## Background
Shops that mill large aluminium parts, castings and composite mouldings often have workpieces too big for their machining centres. A gantry mill would reach them, but it fills a hall. They need a floor-standing six-axis robot arm that carries a milling spindle and runs under machine-tool control. Ordinary handling robots chatter here, because the cutting force finds the free play in their joints.

## Goals
- Carry 150 kg, spindle head included, with its centre of gravity up to 150 mm ahead of the tool flange and 150 mm off the flange axis.
- Mill with cutters of about 100 mm.
- Bring the wrist centre at least 2.3 m from the vertical axis.
- Turn a full circle about the vertical axis, and tilt the tool at least 110° either way.
- Move the three main axes at 60°/s or more, and the wrist axes at 100°/s or more.
- Show no free play at the cutter when the force reverses.

## Constraints
- The spindle is given: 16.5 kW, 26 Nm, 58 kg, water-cooled, HSK-A63, with a round body of 150 mm.
- The tool flange follows ISO 9409-1-125-6-M10.
- The base stands on a foundation 1 m square. Services arrive from behind: 400 V, 24 V, cooling water and air.
- Mass is 2,700 kg at most.
- Protection is IP65 against chips and coolant mist.
- If control fails at full speed, the main axes must stop mechanically without harm to the structure.
- Supply lines must follow every motion and be replaceable on site.
- About 100 arms are built a year. This is a premium product: accuracy comes before price, but it must stay well below a gantry mill.
- The maker has milling, turning, plain grinding, gear cutting, sheet metal, welding, printing and assembly. It buys castings, forgings, mouldings, heat treatment, electronics and standard components.

**Design reasoning**

### What the cut and the payload ask
The payload weighs 150 × 9.81 = 1,470 N. With the flange 250 mm from the wrist centre, its centre of gravity lies 427 mm from the tilt axis A5. That is 630 Nm on A5, and on A4 with the wrist bent. A6 sees 1,470 × 0.15 = 220 Nm.

The spindle's 26 Nm on a 50 mm radius makes a cutting force of 520 N, which can reverse. Stretched out, the spindle nose is 2.76 m from the shoulder axis A2, so the cut adds 1.4 kNm there. The arm's own weight is the larger load. With the head counted on top of the full payload, I estimate 14.8 kNm at A2 and 5.9 kNm at A3, still to be measured.

### Links long enough, and held on both sides
A2 sits 400 mm ahead of A1 and 1,000 mm above the floor. The upper arm is 1,000 mm long, and the forearm 1,220 mm with a 90 mm offset. Stretched, that reaches 400 + 1,000 + 1,223 = 2,623 mm.

A single-sided shoulder would be lighter, but one bearing would take all sideways tilting. I make the upper arm a fork at both ends. At the shoulder its two bearings lie 549 mm apart, so a sideways cut of 520 N loads each with only 1,430 / 0.549 = 2.6 kN. The far bearing sets the axis. The near hub floats 0.4 mm in its recess until it is screwed down on a ground shim, so the two bearings don't fight.

### Two drives pulling against each other
A compact reducer on each axis is the usual answer. One arcminute of lost motion at A2 would move the nose 0.8 mm, and the reducer would crowd the centre where the lines should run. A ring gear with one pinion frees the centre, but is worse: 0.4 mm of play at 325 mm radius becomes 3.4 mm at the nose.

So each axis gets a ring gear and two servo gearmotors, biased against each other by about a fifth of their torque. Under heavy load both pull together. A5 has one gear and one drive on each cheek. Before losses the pairs give, against the ratings:
- A1: 2 × 20 × 25 × 210/22 = 9.5 kNm, rated 7.
- A2: 2 × 40 × 35 × 130/19 = 19.2 kNm, rated 16.
- A3: 2 × 20 × 35 × 6 = 8.4 kNm, rated 7.
- A4 and A5: 1.7 kNm each, rated 0.9.
- A6: 0.96 kNm, rated 0.45.

At 3,000 rpm, A2's total ratio of 239 gives 75°/s.

### Flanks that last without grinding
The shop doesn't grind ring gear teeth. Rated A2 torque puts 16,000 / (2 × 0.325) = 24.6 kN on each pinion. On an 80 mm face and with a load factor of 1.6, contact stress is about 1,010 MPa, against some 1,050 for unground flanks at 52 HRC. A 60 mm face would see 1,170. Even the 80 mm face passes by only 4%, on an assumed load factor, so its life isn't shown: that factor has to be worked out together with the pinions' crowning. The A1 to A3 rings are induction-hardened 42CrMo4.

The wrist has no room for wide gears. A5's 25 mm face sees about 1,180 MPa, so the wrist rings are 16MnCr5, case-hardened for about 1,340. Encoders on the links close the loop round the pitch errors.

### Iron where it bends, aluminium where it covers
At 100 a year, sand castings suit the hollow, curved links. Weldments would need many formed panels and stress relief before machining. The base is grey iron. Turntable, upper arm, forearm, wrist fork and tilt body are ductile iron, which is over twice as stiff as aluminium. Most are parted in the middle plane, with 3 mm of stock on machined faces. Gear covers, cartridge housings and the spindle bracket are A356.

The A3 and A5 hubs and the wrist rings are turned from hollow bar, the A2 hubs are cast in ductile iron, and the A2 and A3 rings are forged. Plates are laser-cut. The service box is a welded tub of 3 mm sheet with a screwed lid.

### A full turn, and still a hard stop
A fixed stop for A1 loses its own width: a 54 mm finger against a 50 mm nose, whose inner edge stands 162 mm from the axis, costs 18° each way before any damper. Here the turntable's finger pushes a sliding dog, which travels 58 mm each way before its damper meets the pocket's end.

One-shot dampers take the energy. A1 brings an estimated 3.9 kJ; at 120 kN that folds 33 mm of 45. A2 forward brings 2.9 kJ while gravity pushes with 48 kN, so 2.9 / (120 − 48) = 40 mm. A3, and A2 backward, have dampers too. The wrist has software limits only.

### Water, air and power through turning joints
Hoses hung outside would be simple to change but would snag on workpieces. The lines run from the rear box through a duct, up the hollow A1, along A2 and A3, and through A4 and the tool flange. Some motor leads, and the loop round A5, stay outside.

They form two harnesses that part behind the upper arm's side plate. A4's ±200° is spread over 1,050 mm, or 190° a metre. Sheathed cables can't take A6's twist, so the spindle's cores go on loose in copper braid.

### Bought parts
I buy crossed roller bearings, motors with brakes, gearboxes, encoders, seals, dampers, connectors and the spindle. The A1 bearing sees a tipping moment of about 20 kNm by estimate. Over its 630 mm pitch circle that is 2 × 20 / 0.63 = 63 kN, against 900 kN static.

### Building and servicing it
The base gets its stop, bearing and gear on a stand, then the turntable and A1 drives. The upper arm is lowered over the drum; hubs, bearings and gears enter from outside, and the elbow repeats this. A4 and A6 are finished cartridges. The wrist harness enters at the tilt body's open mouth before the A6 cartridge closes it, so changing that harness means taking the cartridge off. Grease ports and covers are reached from outside. So are the dampers in the upper arm's two gaps, but A2's forward one sits behind the shoulder cover, and A1's two inside the base.

### Check against the brief
- **Payload, 150 kg:** met for carrying. A5 needs 630 Nm plus the tilting parts' own weight, of 900, which leaves them 270 Nm, or 110 kg at the flange; A2 needs about 14.8 kNm of 16, with the head counted twice. Less the spindle's 58 × 9.81 × 2.63 = 1.5 kNm, that is 13.3, or 14.7 with the cut; weighed links must confirm it. A full 150 kg tool with the whole cutting force pressing the same way asks over 900 Nm of A5, and of A4 with the wrist bent, which is peak duty only. Steady milling with such a tool stays open: both axes need a higher rating, still to be worked out.
- **100 mm cutters:** to be tested in the cut.
- **Reach:** met, 2.62 m.
- **Full turn:** met, ±180°.
- **Tilt, 110°:** 125° either way in general; missed with the spindle head upright, where the shroud meets the forearm at −97°. The bracket must hold the spindle at less lean; the angle and A5's added load have to be worked out.
- **Speeds:** met, at least 75°/s on the main axes and 120°/s in the wrist.
- **Free play:** to be tested.
- **Spindle and flange:** met; the bracket clamps the 150 mm body.
- **Foundation:** met, 880 mm over opposite feet. The service box reaches 1.22 m behind the axis.
- **Services from behind:** met; 400 V, 24 V, water and air enter at the box's rear panel.
- **Mass:** met by budget, 2,380 kg; to be weighed.
- **IP65:** to be tested. It leaves out the open fork and the shroud, which hold only sealed units and cables.
- **Mechanical stops:** missed if the motors keep pushing, otherwise to be tested. At A1 the drives' peak rating of 17 kNm adds 92 kN at 185 mm radius, which would fold 3.9 / (120 − 92) = 139 mm of 45. The margins are thin: by estimate 4 to 5 mm of free stroke remain at A2, and 1 to 2 mm at A3. Hard-wired limit switches must cut the torque ahead of every damper, and A2 and A3 need longer dampers, sized from weighed links. The switches' places and wiring have to be worked out. A2's working range ends 4.5° before its forward damper, which leaves them 4.5 / 75 = 60 ms at full speed; 1.5° would leave only 20 ms. The other dampers still stand too close: each comes about 6 mm after its working range. At A1, where the full turn takes 52 mm of the dog's 58, that is 1.9° at 185 mm radius, or 25 ms; at A3 and at A2 backward it is about 1° or less, some 10 ms. A3's range and A2's backward one must end sooner, and A1's dog needs a longer way, as A1 must keep its full turn; how much has to be worked out. The switching time is to be tested too.
- **Lines:** replaceable on site; their life is to be tested. Flexing at A1, A3 and A5 and the twist at A1 are hard on them, so both harnesses are wear parts.
- **Accuracy:** not shown. The brief gives no figure, so the buyer must be asked for one, and the nose measured against it.
- **Price against a gantry mill:** not costed; the parts list must be priced before release. Twelve drives are the price of removing play.

Other weak spots remain. The wide A2 and A3 pinions need a lead crowning that is not yet specified. The gearbox supplier must confirm the overhung load of these pinions. The upper A2 pinion runs above the grease and depends on a lubricator. The first large castings must be sectioned, as some thick places are hard to feed. One A2 brake holds 48 × 239 = 11.5 kNm before losses, so the stretched arm needs both. If one fails, the arm falls. Each brake must hold alone, which takes over 14,800 / 239 = 62 Nm at A2 and 5,900 / 210 = 28 Nm at A3, and heavier motors. Their length beside the gearboxes, and the brakes' current against a fuse of 3 A an axis, have to be worked out.

The model that follows still has the old brakes, stops, spindle bracket, and A4 and A5 ratings. All four must change before its release.

design.py (build123d, millimetres) builds the pieces and their assembly, and ends with product, the parts list, where each made piece names the folder of its shop programs. Its other words: bodies: what moves as one, the first standing still; joins: how the copies of a body hold; joints: a tree, each at 0 in the pose drawn; stops: copies that meet at the end of a range; couples: gears, screws, belts and cables; followers: pushed along until they touch; order: each copy with the way it comes from, and how far; show: about six seconds of the product at work; stands: false if it is held, hung or bolted down; mounted: what a wall, door or bench holds; pushed: stays until it is moved on; yearly: how many are made in a year; spec: the ratings, loads, sizes and flows of such a product; drives: what moves each axis; tools: tool points with their payload; harnesses: wires and cables with their ends, holds and runs, cut to length; tolerances: datums, sizes and fits that matter, by piece. Part 1 of 6:

FILE: design.py
"""Six-axis machining robot. Every axis has a ring gear, or A5 one on each side, that two servo gearmotors drive against each other."""

import math
from bisect import bisect
from collections import defaultdict, namedtuple
from contextlib import contextmanager
from functools import cache
from itertools import accumulate

from build123d import *


# ---------------------------------------------------------------- axes and pose
A2_FORWARD, A2_HEIGHT = 400, 1000
UPPER_ARM = 1000
ELBOW_OFFSET, FOREARM = 90, 1220
FLANGE_X = 250  # from the wrist centre
NOSE, SPINDLE_LEAN = (533, 0, -13), 40  # spindle nose, from the wrist centre
ARM_LEAN, FOREARM_DIP, WRIST_LIFT = 12, 23, 21
ELBOW_BEND = 90 + ARM_LEAN + FOREARM_DIP
RANGES = {"A1": (-180, 180), "A2": (-52, 98), "A3": (-101, 140), "A4": (-200, 200), "A5": (-125, 125), "A6": (-200, 200)}
# With the spindle head upright, its shroud meets the forearm at A5 = -97; the controller watches that, as it does the floor.
POSE = {"A1": 0, "A2": -ARM_LEAN, "A3": ELBOW_BEND, "A4": 0, "A5": -WRIST_LIFT, "A6": 0}
OVERRUN = 4.5  # from the end of A2's forward range to its damper: 60 ms at full speed

# ---------------------------------------------------------------- shop sizes
STOCK = 3  # on cast faces that are machined
PLAY = 0.02  # off a spigot's radius
TIGHT = 0.03  # on a pressed seat's radius
MILLED_PLAY, MILLED_TIGHT, SPLINE_PLAY = 0.08, 0.045, 0.05  # the same on large milled seats, and off a spline's flanks
LEAD = 1  # lead-in chamfers
PITCH = {3: 0.5, 4: 0.7, 5: 0.8, 6: 1, 8: 1.25, 10: 1.5, 12: 1.75, 16: 2, 24: 3}
CLEAR = {3: 3.4, 4: 4.5, 5: 5.5, 6: 6.6, 8: 9, 10: 11, 12: 13.5, 16: 17.5, 24: 25}
COUNTERBORE = {4: 8, 5: 10, 6: 11, 8: 14, 10: 18, 12: 20, 16: 26}
SCREW_HEAD = {3: 5.5, 4: 7, 5: 8.5, 6: 10, 8: 13, 10: 16, 12: 18, 16: 24}
SCREW_KEY = {3: 2.5, 4: 3, 5: 4, 6: 5, 8: 6, 10: 8, 12: 10, 16: 14}
SCREW_LENGTHS = (6, 8, 10, 12, 16, 20, 25, 30, 35, 40, 45, 50, 55, 60, 65, 70, 80, 90, 100, 110, 120, 130, 140, 150, 160, 180)
SINK_HEAD = 2.24  # ISO 10642 head, in thread diameters
WASHERS = {6: (6.4, 22, 3), 8: (8.4, 28, 3.5), 12: (13, 40, 5), 16: (17, 54, 7)}  # on the pinions: bore, outside, thickness
WASHER_PLAY = 0.25  # round a washer in a pinion's recess
PLUG, PLUG_PITCH, PLUG_LENGTH, PLUG_COLLAR, PLUG_SINK = 16, 1.5, 12, 21, 2  # DIN 908 grease plugs
PORT, PORT_LENGTH = 12, 10  # DIN 906 taper plugs, which lie flush
GAUGE_SEAT = (6, 10)  # one in each link's far side, for a laser tracker's reflector: the encoders' zeros are set from them
HOIST, HOIST_DEPTH, HOIST_BOSS = 16, 28, (17, 42)  # for a DIN 580 eye bolt, over the middle of each heavy link

# ---------------------------------------------------------------- bearings, hubs and encoders
Bearing = namedtuple("Bearing", "bore outside width pitch holes inner_circle outer_circle screw kn kg")
BEARING_520 = Bearing(520, 740, 50, 630, 24, 560, 700, 16, 900, 78)  # to order; the others have catalogue sizes
BEARING_350 = Bearing(350, 540, 45, 445, 24, 385, 505, 12, 473, 35.4)
BEARING_210 = Bearing(210, 380, 40, 297, 16, 240, 350, 12, 281, 21.3)
BEARING_160 = Bearing(160, 295, 35, 228, 12, 184, 270, 10, 173, 11.4)
BEARING_115 = Bearing(115, 240, 28, 178, 12, 139, 217, 8, 135, 6.8)
BEARING_90 = Bearing(90, 210, 25, 148, 12, 112, 187, 8, 76.8, 4.9)

# One cheek of a fork. From the arm's middle plane: the inner link's face, the cheek's wall and the bearing's seat;
# then the hub's radius, its wall, its pilot's length, the thickness of what its screws clamp, its shim, and how far its spigot stands through the bearing.
# A fork's far bearing sets the axis. The shims are ground to the gap as measured, and the near hub floats in its recess until it is screwed down.
HUB_PROUD = 6  # the spigot centres the gear or scale
Cheek = namedtuple("Cheek", "bearing face wall seat hub hub_wall pilot clamps shim proud", defaults=[HUB_PROUD])
SCALE_THICK, GEAR_WEB, A5_GEAR_WEB = 8, 22, 24
SHIM, HUB_FLOAT, STOP_PLATE_THICK, STOP_PLATE_SINK = 2, 0.4, 20, 12
A2_NEAR = Cheek(BEARING_350, 220, 224, 252, 215, 15, 6, SHIM + STOP_PLATE_THICK - STOP_PLATE_SINK, SHIM, 31)
A2_FAR = A2_NEAR._replace(clamps=GEAR_WEB)
A3_NEAR = Cheek(BEARING_160, 162, 166, 192, 105, 13, 6, 0, SHIM)
A3_FAR = Cheek(BEARING_210, 162, 229, 257, 140, 7, 6, GEAR_WEB, 0)
A5_SIDE = Cheek(BEARING_115, 103, 106, 122, 80, 6, 3, A5_GEAR_WEB, SHIM)
SEAL_HIGH, SEAL_WIDE = 15, 12
SLEEVE_WALL, FORK_SLEEVE, NECK_SLEEVE = 2, 13, 18  # hard sleeves for the lips on the fork and on the A5 cable cover: wall and lengths
CHEEK_SCREWS = {8: 30, 10: 40, 12: 50}  # lengths, in the outer rings
RING_PARTING, A2_HUB_LIP, A2_HUB_CAP = 16, 151, 325  # where the tools of hub and gear blanks part; the lip that the A2 hub is clamped by; its sealing cap
READ_HEAD, READ_HOLES, READ_SOCKET, READ_GAP = (36, 34, 10), [(28, -11), (28, 11)], (14, 0, 16), 0.5
A1_SCALE, A2_SCALE, A3_SCALE, A5_SCALE = (254, 298), 183, 130, (90, 102)  # radii
A5_SCALE_WIDE, A5_SCALE_STOP = 5, (93, 6.5)  # radius and level of the shoulder that keeps it 2.5 off the pinion
SCALE_SCREWS = {"A1": (280, range(0, 360, 45), 5), "A2": (168.5, range(0, 360, 45), 4), "A3": (73.5, range(0, 360, 60), 4)}  # radius, angles, size
SCALE_WEB = 3
READ_ARM, READ_ARM_SCREWS, READ_ARM_POST = (118, 40, 6), [(106, -10), (106, 10)], (30, 40)  # the A2 read head hangs under an arm that reaches in over the bearing

# A4 and A6: a housing with the bearing in front and the gearboxes behind. Levels from its rear face, then radii.
Cartridge = namedtuple("Cartridge", "bearing start seat front chamber hub seal bore scale")
A4 = Cartridge(BEARING_160, 760, 55, 78, 121, 85, 100, 70, (78, 82))
A6 = Cartridge(BEARING_90, 134, 63, 88, 85, 40, 50, 30, (35, 39))
CARTRIDGE_WALL = 12

# ---------------------------------------------------------------- drives
Motor = namedtuple("Motor", "nm side length corner circle screw pilot shaft stub amps rpm plug kg")
MOTOR_40 = Motor(40, 155, 300, 100, 165, 10, 130, 32, 50, 20, 3000, 40, 30)
MOTOR_20 = Motor(20, 130, 255, 84, 145, 8, 110, 24, 40, 12, 3000, 23, 17)
MOTOR_5 = Motor(5, 80, 200, 51, 90, 5, 70, 16, 30, 4, 4500, 17, 5)
MOTOR_3 = Motor(3, 70, 154, 44, 75, 5, 60, 14, 25, 2.5, 4500, 17, 3.2)
MOTOR_FLANGE, MOTOR_PILOT, MOTOR_PLATE, SOCKET_BACK, SOCKET_HIGH = 12, 3, 15, 25, 14

# profile: about the output, from the mounting face. The motor's flange lies at offset, reach (angled boxes) and height.
# wheel: radius of the wheel on the output's axis; idler: radius and direction of a wheel between it and the input; pin: direction of the dowel that takes a small box's torque
Gearbox = namedtuple("Gearbox", "ratio profile pilot circle angles screw grip offset reach height neck block wheel idler kg pin", defaults=[None])
DIAGONALS = (45, 135, 225, 315)
BOX_1 = Gearbox(25, [(48, -76), (50, -18), (60, -18), (60, 0), (116, 0, 5), (116, 60, 6), (96, 60), (94, 95, 8)],
                60, 84, (55, 105, 155, 205, 255, 305), 10, 52, 95, 0, 130, 45, None, 72, None, 26)
BOX_2 = Gearbox(35, [(58, -16), (58, 0), (110, 0), (110, 44), (150, 44, 3), (150, 76, 5), (146, 78), (144, 175, 22)],
                58, 92, range(52, 360, 60), 12, 103, 198, 205, 125, 48, (17, 115, 56), 78, (45, 22), 44)
BOX_3 = Gearbox(35, [(44, -16), (44, 0), (100, 0, 3), (100, 26, 4), (97, 28), (96, 118, 10)],
                44, 79, range(10, 360, 60), 10, 73, 150, 175, 100, 38, (50, 130, 45), 66, (43, 40), 21)
BOX_4 = Gearbox(35, [(27, -9), (27, 0), (42, 0, 1), (42, 50, 2), (40, 52), (40, 78)], 27, 34, DIAGONALS, 6, 70, 0, 0, 90, 36, None, 28, None, 2.9, 0)
BOX_5 = Gearbox(40, [(27, -8), (27, 0), (45, 0, 1), (45, 20, 2), (43, 22), (43, 62, 6)], 27, 35, DIAGONALS, 6, 46, 48, 124, 42, 33, (-40, 56, 38), 29, None, 3.9, 180)
BOX_6 = Gearbox(36, [(22, -9), (22, 0), (35, 0, 1), (35, 66, 2)], 22, 28, DIAGONALS, 5, 55, 35, 0, 80, 28, None, 23, None, 2.2, 0)
WHEEL_WIDE, IDLER_RATIO = 10, 7
TORQUE_PIN = (6, 24)
LID_SCREWS = (106, range(60, 301, 20), 60)  # heads on the A1 gearboxes: radius, angles, level
LID_LUGS = (102, (170, 210), 20, (8, 54))  # bosses on their rims: place, angles, radius, levels

# face: the gearboxes' mounting face; drop: from there to the teeth; places: the pinions' directions; turns: the gearboxes' clocking;
# spin: the motors' clocking; spline: ISO 14 count, inner and outer diameter, width
Drive = namedtuple("Drive", "module teeth pinion width spline end_screw motor box face drop places turns spin rated peak speed recess", defaults=[0])
DRIVES = {
    "A1": Drive(4, 210, 22, 48, (8, 32, 38, 6), 12, MOTOR_20, BOX_1, 580, 80, (214, 146), (90, 270), 0, 7000, 17000, 75),
    "A2": Drive(5, 130, 19, 82, (8, 42, 48, 8), 16, MOTOR_40, BOX_2, 378, 19, (270, 90), (0, 180), 0, 16000, 32000, 75, 24),
    "A3": Drive(4, 108, 18, 76, (8, 32, 38, 6), 12, MOTOR_20, BOX_3, 378, 25, (270, 90), (0, 180), 0, 7000, 14000, 85, 22),
    "A4": Drive(2.5, 88, 18, 25, (6, 21, 25, 5), 8, MOTOR_5, BOX_4, 0, 14, (120, 300), (120, 300), 135, 900, 2200, 120),
    "A5": Drive(2.5, 78, 18, 25, (6, 21, 25, 5), 8, MOTOR_5, BOX_5, 196, 12, (260,), (90,), 180, 900, 2200, 120),
    "A6": Drive(2, 80, 18, 22, (6, 16, 20, 4), 6, MOTOR_3, BOX_6, 0, 14, (60, 120), (90, 90), 180, 450, 1100, 160),
}
BACKLASH, CASE_BACKLASH = 0.04, 0.06  # off each tooth, in modules; more off the wrist's case-hardened rings, which grow in the quench
PINION_OVER, GEAR_ROOM = 1, 2  # the A2 and A3 pinions stand past their rings on each side; room between a ring and its cover
# These two wide pinions want a lead crowning against their shafts' bending; their flanks are drawn and hobbed straight
# The ring gears are hobbed and hardened (A1 to A3 by induction, A4 to A6 with a case), and their flanks run in unground, as no machine here grinds them; the encoders on the links close the loop round their pitch errors
ROOT_FILLET = [(0, 0.31), (0.05, 0.175), (0.14, 0.09), (0.23, 0.043), (0.35, 0.015), (0.5, 0)]  # as the hob leaves it: height and width, in modules
A1_GEAR, A1_GEAR_BORE, A1_GEAR_EYES = (-4, 45), 326, 394  # levels from the bearing's top; radius of the lifting threads

# ---------------------------------------------------------------- base, duct and box
A1_SEAT, BASE_TOP, BASE_RIM, BASE_FLOOR = 402, 408, 380, 8
BASE_BELL = [(0, BASE_FLOOR - STOCK), (338, BASE_FLOOR - STOCK), (342, 10), (410, 10, 4), (412, 112, 20), (326, 257, 20), (326, 340, 6),
             (379, 340, 4), (379, 386), (BASE_RIM + STOCK, 389), (BASE_RIM + STOCK, BASE_TOP + STOCK), (0, BASE_TOP + STOCK)]
BASE_LIP = 302  # the milling fixture clamps it
BASE_ROOM = [(0, -40), (311, -40), (311, 13), (BASE_LIP, 13), (BASE_LIP, 28), (397, 28, 8), (397, 108, 12), (312, 253, 25), (312, 450), (0, 450)]
BASE_RIB, BASE_RIB_THICK, BASE_RIBS = [(320, 345), (375, 345), (377, 160), (320, 255)], 20, 8
BASE_PANEL = 332, (264, 330), (276, 310)  # raised on the waist, between two ribs: radius, levels, angles
FOOT, FOOT_HIGH = [(345, -130), (415, -130, 6), (440, -104, 6), (440, 104, 6), (415, 130, 6), (345, 130)], 47
FOOT_RECESS, RECESS_WALL = [(378, -88), (440, -126), (440, 126), (378, 88)], 15
ANCHORS, ANCHOR_SEAT, FOOT_HOIST = [(408, -58), (408, 58)], (381, 180, 45), 408  # M24 anchors; their seat's back, width and height; an M24 for a hoist ring
FLOOR_PIN, BASE_EARTH = (368, 20, 25), (0, -352, 28)  # radius, size and depth of two holes for the floor's shear pins; place of the earth stud
# A covered window: the face's distance, the middle's height, the cover, the window, and half the screws' spacing
Hatch = namedtuple("Hatch", "face height size window screws thick")
ACCESS_HATCH = Hatch(416, 160, (236, 160), (186, 112), (106, 68), 5)
DUCT_PORT = Hatch(416, 122, (160, 220), (100, 140), (62, 85), 8)
SIDE_HATCH = Hatch(0, 0, (206, 112), (166, 86), (93, 47), 4)
GASKET, SQUEEZED = 2, 0.8  # the duct's gaskets and O-rings are fitted at this share of their thickness
HATCH_FOAM, FOAM_FITTED = 3, 2  # covers with four screws lie on closed-cell NBR foam of 20 kPa: its thickness, free and fitted
FLOOR_PLATE, FLOOR_THICK, FLOOR_CIRCLE = 334, 6, 320
GUIDE_RING, GUIDE_POST, GUIDE_CIRCLE = (110, 210, 12), (25, 250), 190  # they keep the trunk off the A1 stop, bore and read head
READ_POST = [(212, 335), (318, 315), (318, 365), (250, 365), (250, 395), (212, 395)]
# A1 turns a full circle, so its stop trails: a finger of the turntable pushes a dog along a pocket, until its damper meets the end
DOG_RADIUS, DOG_LEVEL, DOG, DOG_NOSE, DOG_TRAVEL, DOG_PLAY, DOG_DAMPER = 185, 314, (70, 104, 56.5), (46, 50, 130), 58, 0.5, (0, 30)
DOG_KEEPER, KEEPER_AT, KEEPER_SCREWS = (42, 170, 20), 45, [(5, y) for y in (-60, -20, 20, 60)]  # a rail on each side
DOG_SHELF, SHELF_FLOOR, SCREW_WAY = [(64, -294), (64, 294), (0, 260), (-64, 198), (-64, -198), (0, -260)], 25, 16  # a beam from wall to wall, with ways for the bearing's screws
SHELF_RIB = [(225, 289), (318, 275), (318, 362), (225, 362)]
FINGER, FINGER_ARM = ((50, 54), 412), ([(160, -36), (210, -52), (262, -100), (285, 0), (262, 100), (210, 52), (160, 36)], 447, 515)
DUCT_LENGTH, DUCT_WALL, DUCT_CORNER = 313, 4, 8
DUCT_GASKET, DUCT_GAPS = (152, 198), (2, 3)  # at each end; gaps between the screws, across and up
BOX_SIZE, BOX_SHEET = (488, 480, 232), 3
BOX_RIM, BOX_SEAL, BOX_REBATE = (30, 8), (9, 4), (10, 2.8)  # width and height of the welded tub's rim, of the foam, and of its seat in the rim
BOX_FRONT = -DUCT_PORT.face - DUCT_LENGTH - 2 * SQUEEZED * GASKET
HOOD_EDGE, HOOD_GAPS = 11, (4, 4)  # the lid's screws: from the edge, and the gaps between them

# ---------------------------------------------------------------- turntable
SKIRT, SKIRT_BOTTOM, SKIRT_SCREWS, A1_RING = 446, 411, 438, (395, 447, 23)
A1_RING_PILOT, SKIRT_PORT = (432, 3), 436
A1_RING_FOOT = SKIRT_BOTTOM + A1_RING_PILOT[1] - A1_RING[2]
A1_TOP = A1_SEAT + BEARING_520.width
TURNTABLE = [(0, SKIRT_BOTTOM - STOCK), (SKIRT + 1, SKIRT_BOTTOM - STOCK), (SKIRT, 522, 6), (336, 598, 8), (290, 602, 5), (290, 670, 130), (165, 845, 260), (0, 870)]
DOME_ROOM = [(0, 370), (250, 370), (250, 456), (264, 470), (264, 500), (278, 520, 10), (278, 666, 120), (158, 834, 250), (0, 857)]
A1_CHAMBER = [(240, 370), (430, 370), (430, 517), (331, 586, 8), (292, 589, 6), (292, 520), (298, 500), (298, 466), (307, 457), (307, A1_TOP - STOCK),
              (264, A1_TOP - STOCK), (263, A1_TOP - 9), (240, A1_TOP - 9)]
POD = [(0, 414), (22, 414, 4), (24, 432), (52, 432), (62, 442), (62, 508), (86, 510, 4), (88, 548), (100, 550, 4), (100, DRIVES["A1"].face + STOCK), (0, DRIVES["A1"].face + STOCK)]
POD_ROOM = [(0, 429), (14, 429), (15, 441), (53, 441, 6), (56, 620), (0, 620)]
DRUM, DRUM_WALL, NECK_HALF = 314, 13, 217
GUSSET, GUSSET_THICK = [(380, 512), (392, 512), (632, 792), (380, 792)], 18
KEEL, KEEL_THICK = [(435, 480), (470, 490), (570, 570, 200), (706, 935), (435, 935)], 26
KEEL_BLEND = [(438, -28), (455, -11), (455, 11), (438, 28)], 494, 692  # at its root: section and levels
REAR_RIB, REAR_RIB_THICK = [(-370, 680), (-370, 866, 10), (-298, 946, 10), (-230, 946, 30), (-20, 850), (-200, 680)], 20
ANVIL, ANVIL_HALF = [(-238, 950), (-150, 910), (-160, 888), (-248, 928)], 50  # on the rib, for the A2 damper
PLENUM, PLENUM_HOLES = ((-412, -230), 105, (530, 690)), [(-360, -55), (-360, 55)]  # way of the A1 motor cables
A1_PLUGS, A1_PLUG_FACE, A1_PLUG_FOOT = [(0, 385), (-135, 360)], 582, 538

# ---------------------------------------------------------------- upper arm
ARM_WALL, ARM_DRAFT, ARM_EDGE = 11, 7, 14
ARM_FRONT = [(249, 313), (218, 421), (204, 551), (200, 716)]
ARM_REAR = [(-284, 953), (-318, 830), (-345, 701), (-373, 562), (-402, 429), (-414, 312), (-404, 160)]
ARM_SIDE = [(358, 370), (338, 480), (264, 710), (246, 800)]  # near side: distance from the middle plane, height
ARM_FAR, ARM_FACE = 352, 360
SHOULDER_GAP, ELBOW_GAP = (343, 432, 70), (545, 120)  # corner height, crown height and half width; floor height and corner
GAP_FLARE = (-130, 0.4)  # behind this the shoulder gap's roof rises, to clear the rear rib
CHEEK_FLARE = (240, 18)  # this much further back the cheeks open, so that the A2 damper has its stroke before they meet the dome
SIDE_HATCH_X = -70
# An end of the arm: height, radius, gear chamber, cover screws (circle, size, count), pinion pocket, crown of the gear cover;
# near side: opening, seat, blue ring (inner, outer, width), its screws' circle
End = namedtuple("End", "z radius chamber circle screw count pocket crown opening seat ring ring_circle near far drive scale")
SHOULDER = End(0, 355, 335, 344, 8, 24, 56, 416, 332, 365, (340, 365, 60), 348, A2_NEAR, A2_FAR, "A2", A2_SCALE)
ELBOW = End(UPPER_ARM, 255, 228, 241, 8, 16, 44, 400, 226, 254, (232, 248, 50), 240, A3_NEAR, A3_FAR, "A3", A3_SCALE)
COVER_THICK, COVER_WALL, COVER_SPIGOT, RING_SCREWS, SET_SCREW_DOWN = 14, 8, 16, 8, 11
BUFFER_STUD = (12, 14)
# A1 and A2 forward end on crash dampers, which are renewed after a hit. Stretched, with the payload and at 75 degrees a second,
# A1 brings 3.9 kJ and folds one by 33 mm; A2 brings 2.9 kJ and 48 kN of weight, and folds one by 40 mm. Their seats bear 150 kN
Damper = namedtuple("Damper", "size long wall kn stroke name kg")
DAMPER, SHORT_DAMPER, DAMPER_ENDS = Damper(50, 85, 3, 120, 45, "Crash damper", 0.55), Damper(50, 50, 2.5, 100, 20, "Short crash damper", 0.4), (8, 12)
# A3 both ways and A2 backward end on dampers too, which stand on bosses in the upper arm's two gaps
BUFFERS = [(126, 579, 39, 72, SHORT_DAMPER), (-258, 588, -13, 38, SHORT_DAMPER), (-334, 452, -102, 150, DAMPER)]  # x, z, lean, boss length, damper
BUFFER_BOSS = 30  # radius at the seat
SEAT_PADS, SEAT_PAD = [(98, 545, 0), (-254, 570, 11), (-250, 480, -158)], (95, 55, 21)  # the wall is thicker behind each boss: x, z, lean; both radii, thickness
# A2 forward, in the near cheek: the horn of a plate on the hub meets a damper on a pinned block
STOP_PLATE, HORN, HORN_ANGLE = 222, [(200, -DAMPER.long), (318, -DAMPER.long), (255, -205), (15, -221.5)], -45
STOP_BLOCK, STOP_BLOCK_AT, STOP_SCREWS = (56, 96, 63), (301, 48, 272), [(0, -15), (0, 35)]
STOP_PIN, STOP_PIN_AT, STOP_LEDGE, STOP_WEB = (20, 60), [(0, 10)], (32, 90), [(-26, -55), (32, -55, 10), (28, 62, 10), (-40, 62)]
STOP_PIN_OVER = 0.04  # r6: it is tight in the arm and in the block
RING_PLAY, COVER_CORD, COVER_GROOVE = 0.2, 2.5, 4  # of a cover in its ring; its O-ring, and the depth of that one's seat
SHEAR_PIN, SHEAR_PINS = (10, 40), {"A2": (15, 45, 135, 165, 195, 225, 315, 345), "A3": (0, 22.5, 157.5, 180, 202.5, 337.5)}  # they carry the gear covers' torque
POCKET_FLOOR, POCKET_DRAIN = (262, 273), 28  # of the pinion pockets, which stay as cast; the drain plug stands this far out from the pinion
COVER_GRIP = 20  # of the gear covers' screws
# The upper A2 pinion runs above the grease, so a lubricator in the far wall feeds its pocket through a hose: its place, and the level, slope and length of the nozzle's hole
LUBRICATOR_AT, LUBRICATOR, LUBE_HOLE = (0, 585), (50, 110, 26), (322, 45, 26)
POCKET_FLANGE, GEAR_FLOOR = 33, 294  # the flange for the gearbox's outer screws; the chambers' walls are milled to this level, and widen as cast behind it

# ---------------------------------------------------------------- forearm and wrist
# Rows: place along the link, underside, top, the two sides, fullness of the section
FOREARM_ROWS = [(-232, -322, 142, -142, 142, 4), (150, -292, 192, -142, 142, 3.8), (300, -236, 209, -142, 142, 3.4), (450, -198, 209, -146, 146, 2.9), (588, -186, 202, -176, 176, 2.2)]
SLEEVE_ROWS = [(555, -176, 192, -160, 160, 2.1), (650, -176, 189, -170, 170, 2.05), (A4.start + STOCK, -173, 180, -174, 174, 2)]
SLEEVE_BLEND = [(586, -184, 200, -174, 174, 2.2), (612, -170, 185, -158, 158, 2.1)]
FOREARM_WALL, FOREARM_MOUTH, FAIRING, FAIRING_START, ELBOW_BOSS = 10, 147, 63, 440, 176
FOREARM_LIP = 66
FOREARM_PADS = [[(270, -240), (372, -182, 60), (428, -169, 60), (520, -184), (520, -240)], [(240, 210), (318, 180, 60), (374, 180, 60), (460, 210)]]  # thicker walls where the A3 dampers strike
FOREARM_HATCH = (394, -156, 38)
RIDGE, RIDGE_HALF = [(580, 199), (A4.start, 184), (A4.start + A4.front, 173)], 48  # along the sleeve's top: place and height
A4_CIRCLE, A4_ANGLES, A4_DOWELS, A4_GRIP = 158.5, (0, 30, 90, 120, 150, 180, 210, 270, 300, 330), (135, 345), 66
A4_RING, A4_RING_ANGLES = (150, 168, 20), (15, 105, 195, 285)
A4_PORTS, A4_LEDGE = ((23, 277), 173, 24), 56  # grease ports, behind and between the screws: angles, radius, level; bore of the gear's ledge for the harness clamp
FORK_FLANGE = A4.start + A4.seat + A4.bearing.width - FOREARM
FORK_ROWS = [(-305, -128, 128, -128, 128, 2), (-262, -136, 136, -142, 142, 3.2), (-215, -137, 137, -146, 146, 5), (-10, -130, 130, -146, 146, 6)]
FORK_NECK, FORK_ROOM, FORK_BORE, FORK_WEB, FORK_CHEEK, FORK_GAP = 135, 104, 72, 20, 138, 268
FORK_LUG, FORK_LUG_WIDE, FORK_LUGS = [(-342, 126), (-338, 146, 3), (-296, 146, 6), (-276, 126)], 36, (0, 90, 180, 270)  # low blocks round the neck
FORK_WINDOW, FORK_POCKET = ((-272, 0), (130, 60)), ((-188, 0), (84, 150), 130)  # cable way and lightening pockets
FORK_TOOLING, TILT_TOOLING = [(-190, -55), (-190, 55)], [(-100, -70), (40, -115)]  # holes for the milling fixtures
A5_FACE = A5_SIDE.seat + A5_SIDE.bearing.width
A5_CIRCLE, A5_ANGLES, A5_COVER = 129, (0, 20, 40, 60, 80, 100, 120, 140, 220, 300, 320, 340), (116, 106, 10)  # cover: crown, inside, flange
A5_DOWELS = (130, 310)
A5_EAR, A5_PORTS = 46, (A5_DOWELS, 117, 26)  # the ear under the gearbox
A5_LOBE = (122, (62, 56), 176)  # room for the read head: middle, size, top
A5_PANELS = [[(32, -8), (52, -40), (96, -30), (100, 20), (62, 76)], [(-96, 22), (-40, 22), (-14, 98), (-64, 76)], [(-92, -8), (-48, -8), (-38, -34), (-84, -42)]]
A5_CABLE_HOLE, A5_NECK = 42, (47.5, 16)  # the cable way's neck reaches into the gear, where a seal runs on it: radius and end
TILT_HALF, TILT_WALL = 102, 9
TILT_ROWS = [(-152, -112, -30, 88, 20, 14), (-124, -170, 52, TILT_HALF, 40, 22), (-50, -172, 116, TILT_HALF, 52, 22), (A6.start + STOCK, -172, 125, TILT_HALF, 56, 22)]  # x, bottom, top, half width, chamfers
TILT_MOUTH = [(-86, -150), (-78, -158), (-12, -158), (0, -146), (12, -158), (78, -158), (86, -150), (86, 55), (40, 102), (-40, 102), (-86, 55)]
A6_SCREWS, A6_DOWELS, A6_GRIP = [(-28, 115), (28, 115), (-93, -74), (93, -74), (-93, -128), (93, -128), (0, -161)], [(-94, 20), (94, -30)], 22
A6_POCKET = (140, 24, 10, (0, -134)), 50  # cored, from the rear: outline and depth
A6_PORTS, A6_FLUTES = ((0, 180), TILT_HALF, 42), (16, [(side * x, y) for side in (-1, 1) for x, y in ((92, 90), (102, -78))])
TILT_BOSS, TILT_CABLE_HOLE, TILT_CLAMP = 22, 25, A5_SIDE.face - A5_SIDE.pilot - 2  # the wall under the hubs; the cable way and its clamp's seat
SEAL_CARRIER, A6_RING = (112, 103, 22), (80, 93, 18)
TOOL_FLANGE, TOOL_CIRCLE, TOOL_RECESS, TOOL_PIN, FLANGE_NECK = 160, 125, 80, 10, 70  # ISO 9409-1-125-6-M10

# ---------------------------------------------------------------- spindle head; z runs back from the nose
SPINDLE, SPINDLE_NOSE, SPINDLE_BLOCK = 75, (104, 4), (164, 205, 335)
COLLAR, SADDLE, CLAMP_SLIT = (104, 25, 100), (89, 200), 1
LUG, LUG_SCREWS = (-52, 66, 122), [(y, z) for y in (-102, 102) for z in (44, 81)]
CAP_BLOCK, CAP_GRIP = (122, 58), 50
BRACKET_NECK, BRACKET_BORE, BRACKET_GRIP = (68, 77), 31, 75
BRACKET_FACET, BRACKET_FACET_OUT = [(276, -36, 4), (330, -36, 4), (376, -4, 4), (376, 40, 4), (276, 40, 4)], 79  # a flat on each side of the neck
BRACKET_WAY = [(-160, 16), (-92, 53), (-68, 100), (10, 100)], 105, 145  # half of the way by which the lines pass round the spindle
# On the spindle's back: its connection block (x from and to, half width, levels), the sockets under it (x, y, radius), and the rail for three clips
SPINDLE_BOX, SPINDLE_RAIL = ((36, 136), 66, (385, 430)), (96, 228)
SPINDLE_PORTS = {"power": (108, 36, 20), "signals": (108, 0, 6), "release air": (96, -24, 6), "sealing air": (120, -24, 6), "water in": (96, -50, 9), "water out": (120, -50, 9)}
CLIP, CLIP_SCREW = (2.5, 15), 10.5  # thickness and width; from the bore to the screw
LINE_CLIPS = {"power": (16, 36, 1), "hose": (20, -36, -1), "signal": (6, 0, 1)}  # bore, place along the rail, side of the screw
SHROUD = [(-98, 102), (-97, 346, 14), (92, 488, 14), (222, 488, 14), (220, 225, 20), (148, 102)]
SHROUD_HALF, SHROUD_WALL, SHROUD_EDGE = 96, 6, 12
SHROUD_BULGE = [(99, 60, 124), (130, 58, 124), (285, 22, 99)]  # level, half width, stand-out
SHROUD_RIBS, SHROUD_RIB = [((196, 232), (134, 122)), ((38, 272), (38, 190)), ((-38, 272), (-38, 190))], (8, 5)  # along the front edge and beside the bulge: ends; width and height
SHROUD_STUB, SHROUD_CAP = (158, 58, 526), (64, 492, 560)
CAP_SCREW = [(0, -15)]
SHROUD_SCREWS = [(x, z) for x in (-55, 55) for z in (240, 310)]  # on the far side
CUTTER, INSERTS = 48, 6

# ---------------------------------------------------------------- harness clamps and electrics
Clamp = namedtuple("Clamp", "bore half screws wide")
CLAMP_LARGE, CLAMP_SMALL = Clamp(70, 40, 42, 24), Clamp(50, 30, 32, 24)
DiscClamp = namedtuple("DiscClamp", "radius bore thick screws circle half")  # closed round the bundle outside, then slid in and screwed to a ledge
DISC_A4, DISC_A5, DISC_A5_TURN = DiscClamp(71, 46, 20, 32, 63.5, 72), DiscClamp(41, 40, 15, 25, 33, 31), 111  # a flat of the A5 clamp passes the gearbox
LINERS = {"box": 61, "base": 61, "drum": 61, "motors": 37, "shoulder": 42, "elbow": 42, "forearm": 42, "fork": 38, "tilt": 33}  # bores of the rubber liners, a twentieth under the bundle
DISC_GRIP, PURGE_AT = 15, (-62, 68)
MEMBRANE, MEMBRANE_HOLES = (79, 2.6), {"power": (19, 11, -3), "hose": (21, -11, -3), "signal": (9, 0, 13)}  # size of each bundle's hole, and its place from A6
EARTH_AT, EARTH_STUD, HOOD_TAB = [(0, 68), (0, -68)], (-8, 5, 17), (-960, -60)  # on each clamp foot; levels of its ends and of its collar; the tab under the hood
LINK_EARTHS = {"turntable": (-28, 45), "forearm": (32, 32), "wrist fork": (0, 86), "tilt body": (-40, 0)}  # a stud beside each link's clamp
ARM_EARTHS = {"trunk": (0, 24), "spindle": (0, 0), "wrist": (0, -24)}  # on one boss of the upper arm
SCREEN_BAR, SCREEN_EARTH = (20, 360, 25), (0, 150)
SCREEN_CLIPS = {"X1": (45, 0, 1), "X2": (30, -85, -1), "X3": (20, 85, 1), "heads": (13, -150, -1)}  # bore, place along the bar, side of the screw
# Heavy-duty housings on the box's rear wall: place, pins, their rating, and the four modules of the frame, whose earth terminal is the last pin of X1 to X3
DATA_MODULES = "three screened modules of 2 x 4 poles, with a screen ferrule for each pair, and a blank"
PANEL_SOCKETS = {"X1": ((0, 90), 25, 40, "two modules of 4 x 40 A (pins 1 to 8) and two of 8 x 16 A (pins 9 to 24)"), "X2": ((-130, 90), 25, 16, "three modules of 8 x 16 A and a blank"),
                 "X3": ((130, 90), 36, 40, "modules of 3 x 40 A (pins 1 to 3) and 8 x 16 A (pins 4 to 11), and two of 12 x 10 A (pins 12 to 35)"), "X4": ((0, 170), 18, 5, DATA_MODULES), "X5": ((-130, 170), 18, 5, DATA_MODULES)}
SOCKET_CUT, SOCKET_SCREWS, SOCKET_DEEP = (82, 35), (51.5, 16), 16  # size 16 B, EN 175301-801
DATA_SOCKET = (-208, 130)
AIR_PORTS, WATER_PORTS = {"release air": (80, 175), "sealing air": (120, 175), "wrist air": (160, 175)}, {"water in": (-52, 42), "water out": (52, 42)}
BOARD, BOARD_THICK, BOARD_SCREWS, STANDOFF = (140, 90), 1.6, [(x, y) for x in (-65, 0, 65) for y in (-40, 40)], 12
BOARDS_AT = {"Brake release board": (-900, 160), "Encoder board": (-900, -160)}
GLAND, GLAND_SIZE = 20, (24, 24, 7)  # thread; across flats, height, thread length
MOTOR_CABLES = {"A1": 14.4, "A2": 17.5, "A3": 14.4, "A4": 10.5, "A5": 10.5, "A6": 10.5}  # diameters of hybrid cables: four power cores, a brake pair and a screened data pair
WATER_HOSE, AIR_HOSE = 10, 6  # with walls of 1.5 and 1 mm; 5 l/min of water lose 1.5 bar there and back
# Split cable entries close the windows that the motors' plugs pass: one in the upper arm's far wall, two on the turntable
ARM_ENTRY, ARM_ENTRY_X, ARM_GLANDS = Hatch(ARM_FAR, 580, (176, 86), (140, 60), (80, 35), 17), -215, {"A3a": 51, "A2a": 17, "A3b": -17, "A2b": -51}
A1_ENTRY = Hatch(0, PLENUM[2][1], (76, 60), (52, 36), (32, 24), 17)
POWER_PLUG = (46, 78, 12)  # the spindle's: diameter, length, thread
PARTING_AT, PARTING_LEAN = (-72, -270, 464), 16  # in the upper arm, between two clamps
PARTING_ROWS = {-62: (22, ["A3 head", "A4 head", "A5 head", "A6 head"]), -35: (30, ["A4a", "A5a", "A6a"]), 0: (34, ["spindle U", "spindle V", "spindle W"]),
                35: (30, ["A4b", "A5b", "A6b"]), 62: (24, ["signals", "water in", "water out"]), 82: (16, list(AIR_PORTS))}  # place, spacing and lines of each row of couplings

# ================================================================ planes and frames
UP = Plane.XY
FAR = Plane((0, 0, 0), (1, 0, 0), (0, 1, 0))
NEAR = Plane((0, 0, 0), (1, 0, 0), (0, -1, 0))
FRONT = Plane((0, 0, 0), (0, 1, 0), (1, 0, 0))
FLIP = Rot(180, 0, 0)
CUT = Mode.SUBTRACT

ARM = Pos(A2_FORWARD, 0, A2_HEIGHT) * Rot(0, -ARM_LEAN, 0)
FORE = ARM * Pos(0, 0, UPPER_ARM) * Rot(0, ARM_LEAN + FOREARM_DIP, 0) * Pos(0, 0, ELBOW_OFFSET)
FORK = FORE * Pos(FOREARM, 0, 0)
TILT = FORK * Rot(0, -WRIST_LIFT, 0)
NOSE_ON_TILT = Pos(*NOSE) * Rot(0, -SPINDLE_LEAN, 0)
HEAD = TILT * NOSE_ON_TILT


def moved(plane, place):
    return Plane(place * plane.location)


def polar(radius, angles):
    return [(radius * math.cos(math.radians(a)), radius * math.sin(math.radians(a))) for a in angles]


def circle(radius, count):
    """A bolt circle that straddles the axes."""
    return polar(radius, [(k + 0.5) * 360 / count for k in range(count)])


def corners(x, y):
    return [(-x, -y), (x, -y), (x, y), (-x, y)]


def border(x, y, gaps):
    """Evenly spaced points round a rectangle."""
    across, up = gaps
    return [(x * (2 * i / across - 1), y * (2 * k / up - 1)) for i in range(across + 1) for k in range(up + 1) if i in (0, across) or k in (0, up)]


def spots(place, points):
    return [tuple((place * Pos(x, y)).position)[:2] for x, y in points]


def centres(drive):
    return drive.module * (drive.teeth + drive.pinion) / 2


def pinion_spots(drive):
    return polar(centres(drive), drive.places)


def gearbox_places(drive):
    return [Pos(x, y, drive.face) * Rot(0, 0, turn) for (x, y), turn in zip(pinion_spots(drive), drive.turns)]


def gearbox_holes(drive, place=Location()):
    return [p for at in gearbox_places(drive) for p in spots(place * at, polar(drive.box.circle, drive.box.angles))]


def gearbox_screws(drive, through):
    """The outer screws of a gearbox on a cover go through it, into the link; the inner ones end in the cover."""
    return [p for p in gearbox_holes(drive) if (math.hypot(*p) > centres(drive) - 5) == through]


def gearbox_pins(drive, place=Location()):
    return [p for at in gearbox_places(drive) for p in spots(place * at, polar(drive.box.circle, [drive.box.pin]))]


def port_planes(angles, radius, level):
    return [moved(FRONT, Rot(0, 0, angle) * Pos(radius, 0, level)) for angle in angles]


def seal_lead(radius):
    """Off a shaft's radius, where it enters a seal against the lip: DIN 3760."""
    return 2.5 if radius < 48 else 3.5 if radius <= 120 else 5.5


def lead_length(lead):
    """Plain lead-ins have 45 degrees, those for seals 30."""
    return lead if lead == LEAD else round(lead / math.tan(math.radians(30)), 2)


def read_place(radius, angle, level):
    return Rot(0, 0, angle) * Pos(radius + READ_GAP, 0, level)


def hatch_plane(hatch, angle):
    return moved(FRONT, Rot(0, 0, angle) * Pos(hatch.face, 0, hatch.height))

# ================================================================ modelling features
def outline(points):
    """A sketch through points; a third number rounds that corner."""
    with BuildSketch(mode=Mode.PRIVATE) as sketch:
        flat = [p[:2] for p in points]
        clockwise = sum(a[0] * b[1] - a[1] * b[0] for a, b in zip(flat, flat[1:] + flat[:1])) < 0
        Polygon(*(flat[::-1] if clockwise else flat), align=None)
        for x, y, radius in (p for p in points if len(p) == 3):
            fillet(sketch.vertices().sort_by_distance((x, y, 0))[0], radius)
    return sketch.sketch


def oblong(length, width, radius=0, at=(0, 0)):
    return [(at[0] + x, at[1] + y, radius)[:3 if radius else 2] for x, y in corners(length / 2, width / 2)]


def revolved(profile, plane, at):
    """Revolves (radius, level) points about the plane's normal, at each spot."""
    with BuildPart(mode=Mode.PRIVATE) as feature:
        revolve(Plane.XZ * outline(profile), Axis.Z)
    return [plane.location * Pos(x, y) * feature.part for x, y in at]


def turned(profile, plane=UP, at=((0, 0),), mode=Mode.ADD):
    add(revolved(profile, plane, at), mode=mode)


def boss(radius, start, end, plane=UP, at=((0, 0),), mode=Mode.ADD, bore=0, taper=0):
    turned([(bore, start), (radius, start), (radius - taper, end), (bore, end)], plane, at, mode)


def pad(points, start, end, plane=UP, mode=Mode.ADD, edge=0):
    """Extrudes an outline between two levels of a plane; edge rounds both rims."""
    with BuildPart(mode=Mode.PRIVATE) as feature:
        extrude(UP.offset(min(start, end)) * outline(points), abs(end - start))
        if edge:
            fillet(feature.edges().group_by(Axis.Z)[0] + feature.edges().group_by(Axis.Z)[-1], edge)
    add(plane.location * feature.part, mode=mode)


def tapered(sections, plane=UP, mode=Mode.ADD):
    """A ruled loft through (level, outline) sections."""
    loft([plane.offset(level) * outline(points) for level, points in sections], ruled=True, mode=mode)


def inset(points, by):
    """An outline with every side moved inward."""
    flat = [Vector(*p[:2]) for p in points]
    hand = math.copysign(1, sum(a.cross(b).Z for a, b in zip(flat, flat[1:] + flat[:1])))
    normals = [Vector(0, 0, hand).cross(b - a).normalized() for a, b in zip(flat, flat[1:] + flat[:1])]
    shifted = [p + (normals[k - 1] + normals[k]) * (by / (1 + normals[k - 1].dot(normals[k]))) for k, p in enumerate(flat)]
    return [(q.X, q.Y, *(max(r - by, 2) for r in p[2:])) for p, q in zip(points, shifted)]


def section(x, y0, y1, z0, z1, n, slope):
    """The outline across X at x. n: 2 is an ellipse, 6 nearly square. Both halves lean in from the parting by slope."""
    y, half, edges = (y0 + y1) / 2, (y1 - y0) / 2, []
    for high in (z1, z0):
        lean = min(slope * abs(high), 0.6 * half)
        turns = [k * math.pi / 400 for k in range(401)]
        rise = [abs(math.sin(t)) ** (2 / n) if 0 < k < 400 else 0 for k, t in enumerate(turns)]
        fine = [Vector(x, y + (half - lean * r) * math.copysign(abs(math.cos(t)) ** (2 / n), math.cos(t)), high * r) for t, r in zip(turns, rise)]
        run = [0, *accumulate((b - a).length for a, b in zip(fine, fine[1:]))]
        marks = [(bisect(run, s := run[-1] * k / 12) - 1, s) for k in range(1, 12)]
        points = [fine[0], *(fine[i] + (fine[i + 1] - fine[i]) * ((s - run[i]) / (run[i + 1] - run[i])) for i, s in marks), fine[-1]]
        ways = [Vector(0, -lean, way * high).normalized() * (run[-1] / 12) for way in (1, -1)]
        edges.append(Edge.make_spline(points, ways, parameters=list(range(13)), scale=False))
    return Wire(edges)


def even(rows, count):
    """Rows at even steps, on curves through the given ones that never overshoot them."""
    steps = [math.hypot(b[0] - a[0], max(abs(v - u) for u, v in zip(a[1:5], b[1:5]))) for a, b in zip(rows, rows[1:])]
    rates = [[(v - u) / h for u, v in zip(a, b)] for a, b, h in zip(rows, rows[1:], steps)]
    slopes = [rates[0], *([2 * p * q / (p + q) if p * q > 0 else 0 for p, q in zip(a, b)] for a, b in zip(rates, rates[1:])), rates[-1]]
    out = []
    for i in range(count):
        s, k = i * sum(steps) / (count - 1), 0
        while k < len(steps) - 1 and s > steps[k]:
            s, k = s - steps[k], k + 1
        t, h = s / steps[k], steps[k]
        out.append([(1 + 2 * t) * (1 - t) ** 2 * a + t * (1 - t) ** 2 * h * p + t * t * (3 - 2 * t) * b + t * t * (t - 1) * h * q
                    for a, b, p, q in zip(rows[k], rows[k + 1], slopes[k], slopes[k + 1])])
    return out


def sculpted(rows, wall=0, barrel=0, count=10, plane=NEAR, draft=1.5):
    """A smooth solid along X through rows, parted in the arm's middle plane. barrel rounds its start; wall gives the room inside."""
    rows = [(x, y0 + wall, y1 - wall, z0 + wall, z1 - wall, n) for x, y0, y1, z0, z1, n in rows]
    if barrel:
        x, y0, y1, z0, z1, n = rows[0]
        y, shares = (y0 + y1) / 2, (0.12, 0.2, 0.3, 0.4, 0.5, 0.6, 0.7, 0.8, 0.87, 0.93, 0.97, 0.99, 1)
        rows = [(x + wall + (barrel - wall) * (1 - math.sqrt(1 - f * f)), y + (y0 - y) * f, y + (y1 - y) * f,
                 z0 * (1 - 1.3 * (1 - f) ** 4), z1 * (1 - 1.3 * (1 - f) ** 4), n) for f in shares] + rows[1:]
    rows = even(rows, count)
    beside = [(rows[max(k - 1, 0)], rows[min(k + 1, count - 1)]) for k in range(count)]
    steep = [min(math.hypot(1, max(abs(b[1] - a[1]), abs(b[2] - a[2])) / (b[0] - a[0])), 4) for a, b in beside]
    return Solid.make_loft([plane * section(*r, math.tan(math.radians(draft)) * s) for r, s in zip(rows, steep)])


def gear_outline(module, teeth, backlash=BACKLASH):
    """20 degree involute teeth; one points along +X."""
    pitch = module * teeth / 2
    base, root, tip = pitch * math.cos(math.radians(20)), pitch - 1.25 * module, pitch + module

    def flank(radius, tooth, side, wider=0):
        roll = math.acos(min(base / radius, 1))
        half = module * (math.pi / 2 - backlash) / (2 * pitch) + math.tan(math.radians(20)) - math.radians(20) - math.tan(roll) + roll
        half = (half * max(base, radius) + wider * module) / radius
        return Vector(radius, 0).rotate(Axis.Z, tooth * 360 / teeth + side * math.degrees(half))

    foot = ROOT_FILLET[0][1] * (base > root)
    radii, edges = [base + (tip - base) * f for f in (0.03, 0.15, 0.36, 0.65, 1)], []
    for k in range(teeth):
        for side in (-1, 1):
            if base > root:
                edges.append(Edge.make_spline([*(flank(root + high * module, k, side, wider) for high, wider in ROOT_FILLET), *(flank(r, k, side) for r in radii)]))
            else:
                edges.append(Edge.make_three_point_arc(*(flank(r, k, side) for r in (root, pitch, tip))))
        edges += [Edge.make_three_point_arc(flank(tip, k, -1), flank(tip, k, 0), flank(tip, k, 1)), Edge.make_line(flank(root, k, 1, foot), flank(root, k + 1, -1, foot))]
    return Face(Wire(edges))


def cut_teeth(module, teeth, start, end, backlash):
    """Cuts the tooth gaps into a blank that is turned to the tips' diameter or a little over."""
    extrude(UP.offset(start) * gear_outline(module, teeth, backlash), end - start, dir=(0, 0, 1), mode=Mode.INTERSECT)


def spline_points(spline, play=0):
    """ISO 14 straight-sided spline."""
    count, inner, outer, width = spline
    half, low, high = width / 2 - play, inner / 2 - play, outer / 2 - play
    foot, top = math.sqrt(low ** 2 - half ** 2), math.sqrt(high ** 2 - half ** 2)
    tooth = [(foot, -half), (top, -half), (top, half), (foot, half), *polar(low, [180 / count])]
    return [p for k in range(count) for p in spots(Rot(0, 0, k * 360 / count), tooth)]


# ---------------------------------------------------------------- machined features; the tool comes from top and stops at floor
Round = namedtuple("Round", "name kind plane inner outer top floor at lead", defaults=[LEAD])  # kind: face, step, back, well; wall or rim; bore or spigot, which have a lead-in
Flat = namedtuple("Flat", "name plane size top floor at")
Holes = namedtuple("Holes", "name kind plane points size top floor sink")  # kind: tap, tap through, plug, clear, countersunk or ream


def faced(name, plane, inner, outer, level, way=1, at=(0, 0)):
    return Round(name, "face", plane, inner, outer, level + way * STOCK, level, at)


def stepped(name, plane, inner, outer, top, floor, at=(0, 0)):
    return Round(name, "step", plane, inner, outer, top, floor, at)


def bored(name, plane, cored, radius, top, floor, at=(0, 0), lead=True):
    return Round(name, "bore" if lead else "wall", plane, cored, radius, top, floor, at)


def spigot(name, plane, radius, out_to, top, floor, at=(0, 0), lead=LEAD):
    return Round(name, "spigot" if lead else "rim", plane, radius, out_to, top, floor, at, lead)


def tapped(name, plane, points, size, top, way=1, depth=None):
    return Holes(name, "tap", plane, points, size, top, top - way * (depth or 2 * size + 3), 0)


def tapped_through(name, plane, points, size, top, floor):
    return Holes(name, "tap through", plane, points, size, top, floor, 0)


def drilled(name, plane, points, size, top, floor, sink=0, kind="clear"):
    return Holes(name, kind, plane, points, size, top, floor, sink)


def gauge_seat(spot, top):
    return drilled("gauge seat", FAR, [(spot[0], -spot[1])], GAUGE_SEAT[0], top, top - GAUGE_SEAT[1], kind="ream")


def hoist_thread(plane):
    return tapped("hoist thread", plane, [(0, 0)], HOIST, 0, depth=HOIST_DEPTH)


def ports(where, wall):
    return [drilled("grease port", plane, [(0, 0)], PORT, 1, -wall, kind="plug") for plane in port_planes(*where)]


def hole_profile(holes):
    """(radius, depth) points of one hole. Threads are drawn at their major diameter."""
    size, depth = holes.size, abs(holes.floor - holes.top)
    if holes.kind in ("tap", "ream"):
        core, extra = ((size - PITCH[size]) / 2, 2 * PITCH[size]) if holes.kind == "tap" else (size / 2 - 0.1, 1)
        return [(size / 2, 0), (size / 2, depth), (core, depth), (core, depth + extra), (0, depth + extra + 0.6 * core)]
    if holes.kind in ("tap through", "plug"):
        return [(size / 2, 0), (size / 2, depth), (0, depth)]
    shank = CLEAR[size] / 2
    if holes.kind == "countersunk":
        return [(SINK_HEAD * size / 2, 0), (shank, SINK_HEAD * size / 2 - shank), (shank, depth), (0, depth)]
    mouth = [(COUNTERBORE[size] / 2, 0), (COUNTERBORE[size] / 2, holes.sink), (shank, holes.sink)] if holes.sink else [(shank, 0)]
    return [*mouth, (shank, depth), (0, depth)]


def machine(features):
    """Cuts faces, bores, spigots and holes into the piece that is being built."""
    holes = []
    for f in features:
        way = math.copysign(1, f.top - f.floor)
        if isinstance(f, Holes):
            holes += revolved([(0, f.top), *((r, f.top - way * depth) for r, depth in hole_profile(f))], f.plane, f.points)
        elif isinstance(f, Flat):
            pad(oblong(*f.size, 10, f.at), f.floor, f.top + way, f.plane, CUT)
        else:
            top = f.top + way * (f.kind in ("face", "step"))
            outer = [(f.outer, top - way * LEAD), (f.outer + LEAD, top)] if f.kind == "bore" else [(f.outer, top)]
            inner = [(f.inner - f.lead, top), (f.inner, top - way * lead_length(f.lead))] if f.kind == "spigot" else [(f.inner, top)]
            turned([(f.inner, f.floor), (f.outer, f.floor), *outer, *inner], f.plane, [f.at], CUT)
    if holes:
        add(holes, mode=CUT)


def inner_holes(bearing):
    return circle(bearing.inner_circle / 2, bearing.holes)


def outer_holes(bearing):
    return circle(bearing.outer_circle / 2, bearing.holes)


def link_end_features(plane, cheek, reach, floats=False, wall=None):
    """The end of an inner link, on which a hub seats."""
    b = cheek.bearing
    threads = tapped_through("hub screws", plane, inner_holes(b), b.screw, cheek.face, cheek.face - wall) if wall else tapped("hub screws", plane, inner_holes(b), b.screw, cheek.face)
    return [faced("hub face", plane, b.bore / 2 - 12, reach, cheek.face),
            bored("hub recess" if floats else "hub pilot", plane, b.bore / 2 - 8, b.bore / 2 + HUB_FLOAT * floats, cheek.face, cheek.face - cheek.pilot - 2), threads]


def cheek_features(plane, cheek, rim, lead=True):
    """Bearing seat and seal bore in a fork's cheek."""
    # A fork's two seats are milled from two sides, where a boring mill would cut them in line
    b, seal = cheek.bearing, cheek.hub + SEAL_HIGH
    return [bored("bearing seat", plane, seal - STOCK, b.outside / 2, rim, cheek.seat, lead=lead),
            bored("seal bore", plane, seal - STOCK, seal, cheek.seat, cheek.wall - 1),
            tapped_through("bearing screws", plane, outer_holes(b), b.screw, cheek.seat, cheek.wall)]


def hatch_features(plane, hatch, wall):
    return [Flat("cover seat", plane, (hatch.size[0] + 20, hatch.size[1] + 14), STOCK, 0, (0, 0)),
            tapped_through("cover screws", plane, corners(*hatch.screws), 5, 0, -wall) if wall else tapped("cover screws", plane, corners(*hatch.screws), 5, 0)]


def read_head_features(plane, place, level):
    middle = spots(place, [(READ_HEAD[0] / 2, 0)])[0]
    return [stepped("read head seat", plane, 0, 34, level + STOCK, level, middle), tapped("read head screws", plane, spots(place, READ_HOLES), 4, level)]


def disc_holes(disc, turn=0):
    return polar(disc.circle, (turn + 90, turn + 270))


def clip_place(bore, along, side):
    """On a rail that runs along x; the clip's screw lies on the place's +x."""
    return Pos(along, 0) * Rot(0, 0, 90 - 90 * side)


def clip_holes(clips, place):
    return [p for clip in clips.values() for p in spots(place * clip_place(*clip), [(clip[0] / 2 + CLIP_SCREW, 0)])]


def clamp_holes(place, clamp, through=0):
    points = [(0, -clamp.screws), (0, clamp.screws)]
    return tapped_through("clamp screws", Plane(place), points, 6, -through, 0) if through else tapped("clamp screws", Plane(place), points, 6, 0)


# ================================================================ base
ACCESS_PLANES = [hatch_plane(ACCESS_HATCH, a) for a in (270, 90)]
DUCT_PLANE = hatch_plane(DUCT_PORT, 180)
DUCT_SCREWS = border(*DUCT_PORT.screws, DUCT_GAPS)
BASE_PORTS = [*((p, ACCESS_HATCH) for p in ACCESS_PLANES), (DUCT_PLANE, DUCT_PORT)]
A1_READ = Pos(A1_SCALE[0] - READ_GAP, 0, A1_SEAT - READ_HEAD[2]) * Rot(0, 0, 180)
DOG_AT, SHELF_TOP = Pos(-DOG_RADIUS, 0, DOG_LEVEL), DOG[2] + DOG_PLAY
DOG_POCKET = DOG[0] + 2 * DOG_PLAY, DOG[1] + 2 * (DOG_TRAVEL + DAMPER.long)
DOG_ENDS, KEEPER_PLACES = [moved(NEAR, Rot(0, 0, a)) for a in (0, 180)], [Rot(0, 0, a) * Pos(KEEPER_AT, 0, SHELF_TOP) for a in (0, 180)]


@cache
def base_body():
    with BuildPart() as part:
        turned(BASE_BELL)
        for angle in DIAGONALS:
            pad(FOOT_RECESS, FOOT_HIGH, 200, moved(UP, Rot(0, 0, angle)), CUT)
        for k in range(BASE_RIBS):
            pad(BASE_RIB, -BASE_RIB_THICK / 2, BASE_RIB_THICK / 2, moved(NEAR, Rot(0, 0, k * 360 / BASE_RIBS)), edge=4)
        radius, (low, high), (start, end) = BASE_PANEL
        revolve(moved(NEAR, Rot(0, 0, start)) * outline([(radius - 10, low - 2), (radius, low, 2), (radius, high, 2), (radius - 10, high + 2)]), Axis.Z, end - start)
        for angle in DIAGONALS:
            tapered([(-STOCK, inset(FOOT, 1)), (FOOT_HIGH - 3, FOOT), (FOOT_HIGH, inset(FOOT, 3))], moved(UP, Rot(0, 0, angle)))
        for plane, hatch in BASE_PORTS:
            wide, high = hatch.size
            tapered([(-105, oblong(wide + 30, high + 4, 10)), (STOCK, oblong(wide + 4, high + 2, 10))], plane)
    return part.part


@cache
def base_room():
    with BuildPart() as part:
        turned(BASE_ROOM)
        for plane, hatch in BASE_PORTS:
            pad(oblong(hatch.size[0] - 18, hatch.size[1] - 22, 6), -135, -20, plane)
            pad(oblong(*hatch.window, 12), -30, 25, plane)
        for angle in DIAGONALS:
            pad(oblong(90, 180, 10, (385, 0)), 0, FOOT_HIGH, moved(UP, Rot(0, 0, angle)), CUT)
            pad(inset(FOOT_RECESS, -RECESS_WALL), 0, 200, moved(UP, Rot(0, 0, angle)), CUT)
        pad(READ_POST, -18, 18, NEAR, CUT)
        pad(DOG_SHELF, -SHELF_FLOOR, SHELF_TOP + STOCK, Plane(DOG_AT), CUT)
        pad(SHELF_RIB, -16, 16, moved(NEAR, Rot(0, 0, 180)), CUT)
        boss(SCREW_WAY, DOG_LEVEL - SHELF_FLOOR - 1, A1_SEAT, at=[p for p in inner_holes(BEARING_520) if p[0] < -100])
        pad(oblong(*(size - 2 * STOCK for size in DOG_POCKET), 8), STOCK, DOG_NOSE[2], Plane(DOG_AT))
    return part.part


def base_features():
    b, shelf, (back, wide, high) = BEARING_520, Plane(DOG_AT), ANCHOR_SEAT
    return [faced("feet", UP, 335, 460, 0, -1),
            stepped("floor plate seat", UP, 307, 343, BASE_FLOOR - STOCK, BASE_FLOOR),
            faced("top", UP, 305, 390, BASE_TOP),
            bored("bearing seat", UP, 310, b.outside / 2, BASE_TOP, A1_SEAT),
            stepped("relief for the inner ring", UP, 300, 324, A1_SEAT, A1_SEAT - 3),
            spigot("seal land", UP, BASE_RIM, BASE_RIM + 4, BASE_TOP, 385, lead=3),
            tapped("bearing screws", UP, outer_holes(b), b.screw, A1_SEAT),
            tapped("floor plate screws", UP, circle(FLOOR_CIRCLE, 8), 6, BASE_FLOOR, -1, 13),
            drilled("anchor holes", UP, [p for a in DIAGONALS for p in spots(Rot(0, 0, a), ANCHORS)], 24, 0, FOOT_HIGH),
            tapped_through("hoist threads", UP, polar(FOOT_HOIST, DIAGONALS), 24, 0, high),
            drilled("floor pins", UP, polar(FLOOR_PIN[0], DIAGONALS[::2]), FLOOR_PIN[1], 0, FLOOR_PIN[2], kind="ream"),
            tapped_through("earth stud", UP, [BASE_EARTH[:2]], 6, 10, BASE_EARTH[2]),
            *(Flat("anchor seat", moved(FRONT, Rot(0, 0, a)), (wide, 24), FOOT[2][0], back, (0, high + 12)) for a in DIAGONALS),
            Flat("keeper seat", shelf, (2 * KEEPER_AT + DOG_KEEPER[0] + 16, DOG_KEEPER[1] + 10), SHELF_TOP + STOCK, SHELF_TOP, (0, 0)), Flat("dog pocket", shelf, DOG_POCKET, SHELF_TOP + STOCK, 0, (0, 0)),
            tapped("keeper screws", shelf, [p for at in KEEPER_PLACES for p in spots(at, KEEPER_SCREWS)], 12, SHELF_TOP, depth=29), gauge_seat((0, 362), 379),
            *read_head_features(UP, A1_READ, A1_READ.position.Z),
            *(f for plane, hatch in BASE_PORTS[:-1] for f in hatch_features(plane, hatch, 0)),
            hatch_features(DUCT_PLANE, DUCT_PORT, 0)[0],
            drilled("duct screws", DUCT_PLANE, DUCT_SCREWS, 8, 0, -20)]


def casting(body, room, features):
    """A cored casting, machined."""
    with BuildPart() as part:
        add(body)
        if room:
            add(room, mode=CUT)
        machine(features)
    return part.part


def make_base():
    return casting(base_body(), base_room(), base_features())


def dog_features():
    (wide, long, high), (nose_wide, nose_long, top) = DOG, DOG_NOSE
    tall, middle = top - high + 12, (0, (top + high) / 2 + 6)
    return [*(Flat("end step", end, (wide + 24, tall), long / 2, nose_long / 2, middle) for end in DOG_ENDS),
            *(Flat("side step", moved(end, Rot(0, 0, 90)), (nose_long + 24, tall), wide / 2, nose_wide / 2, middle) for end in DOG_ENDS),
            *(tapped("damper stud", end, [DOG_DAMPER], BUFFER_STUD[0], long / 2, depth=BUFFER_STUD[1] + 3) for end in DOG_ENDS)]


def make_a1_stop_dog():
    with BuildPart() as part:
        pad(oblong(*DOG[:2]), 0, DOG_NOSE[2])
        machine(dog_features())
    return part.part


# ================================================================ turntable
DRUM_AT = Pos(A2_FORWARD, 0, A2_HEIGHT)
DRUM_NEAR, DRUM_FAR = moved(NEAR, DRUM_AT), moved(FAR, DRUM_AT)
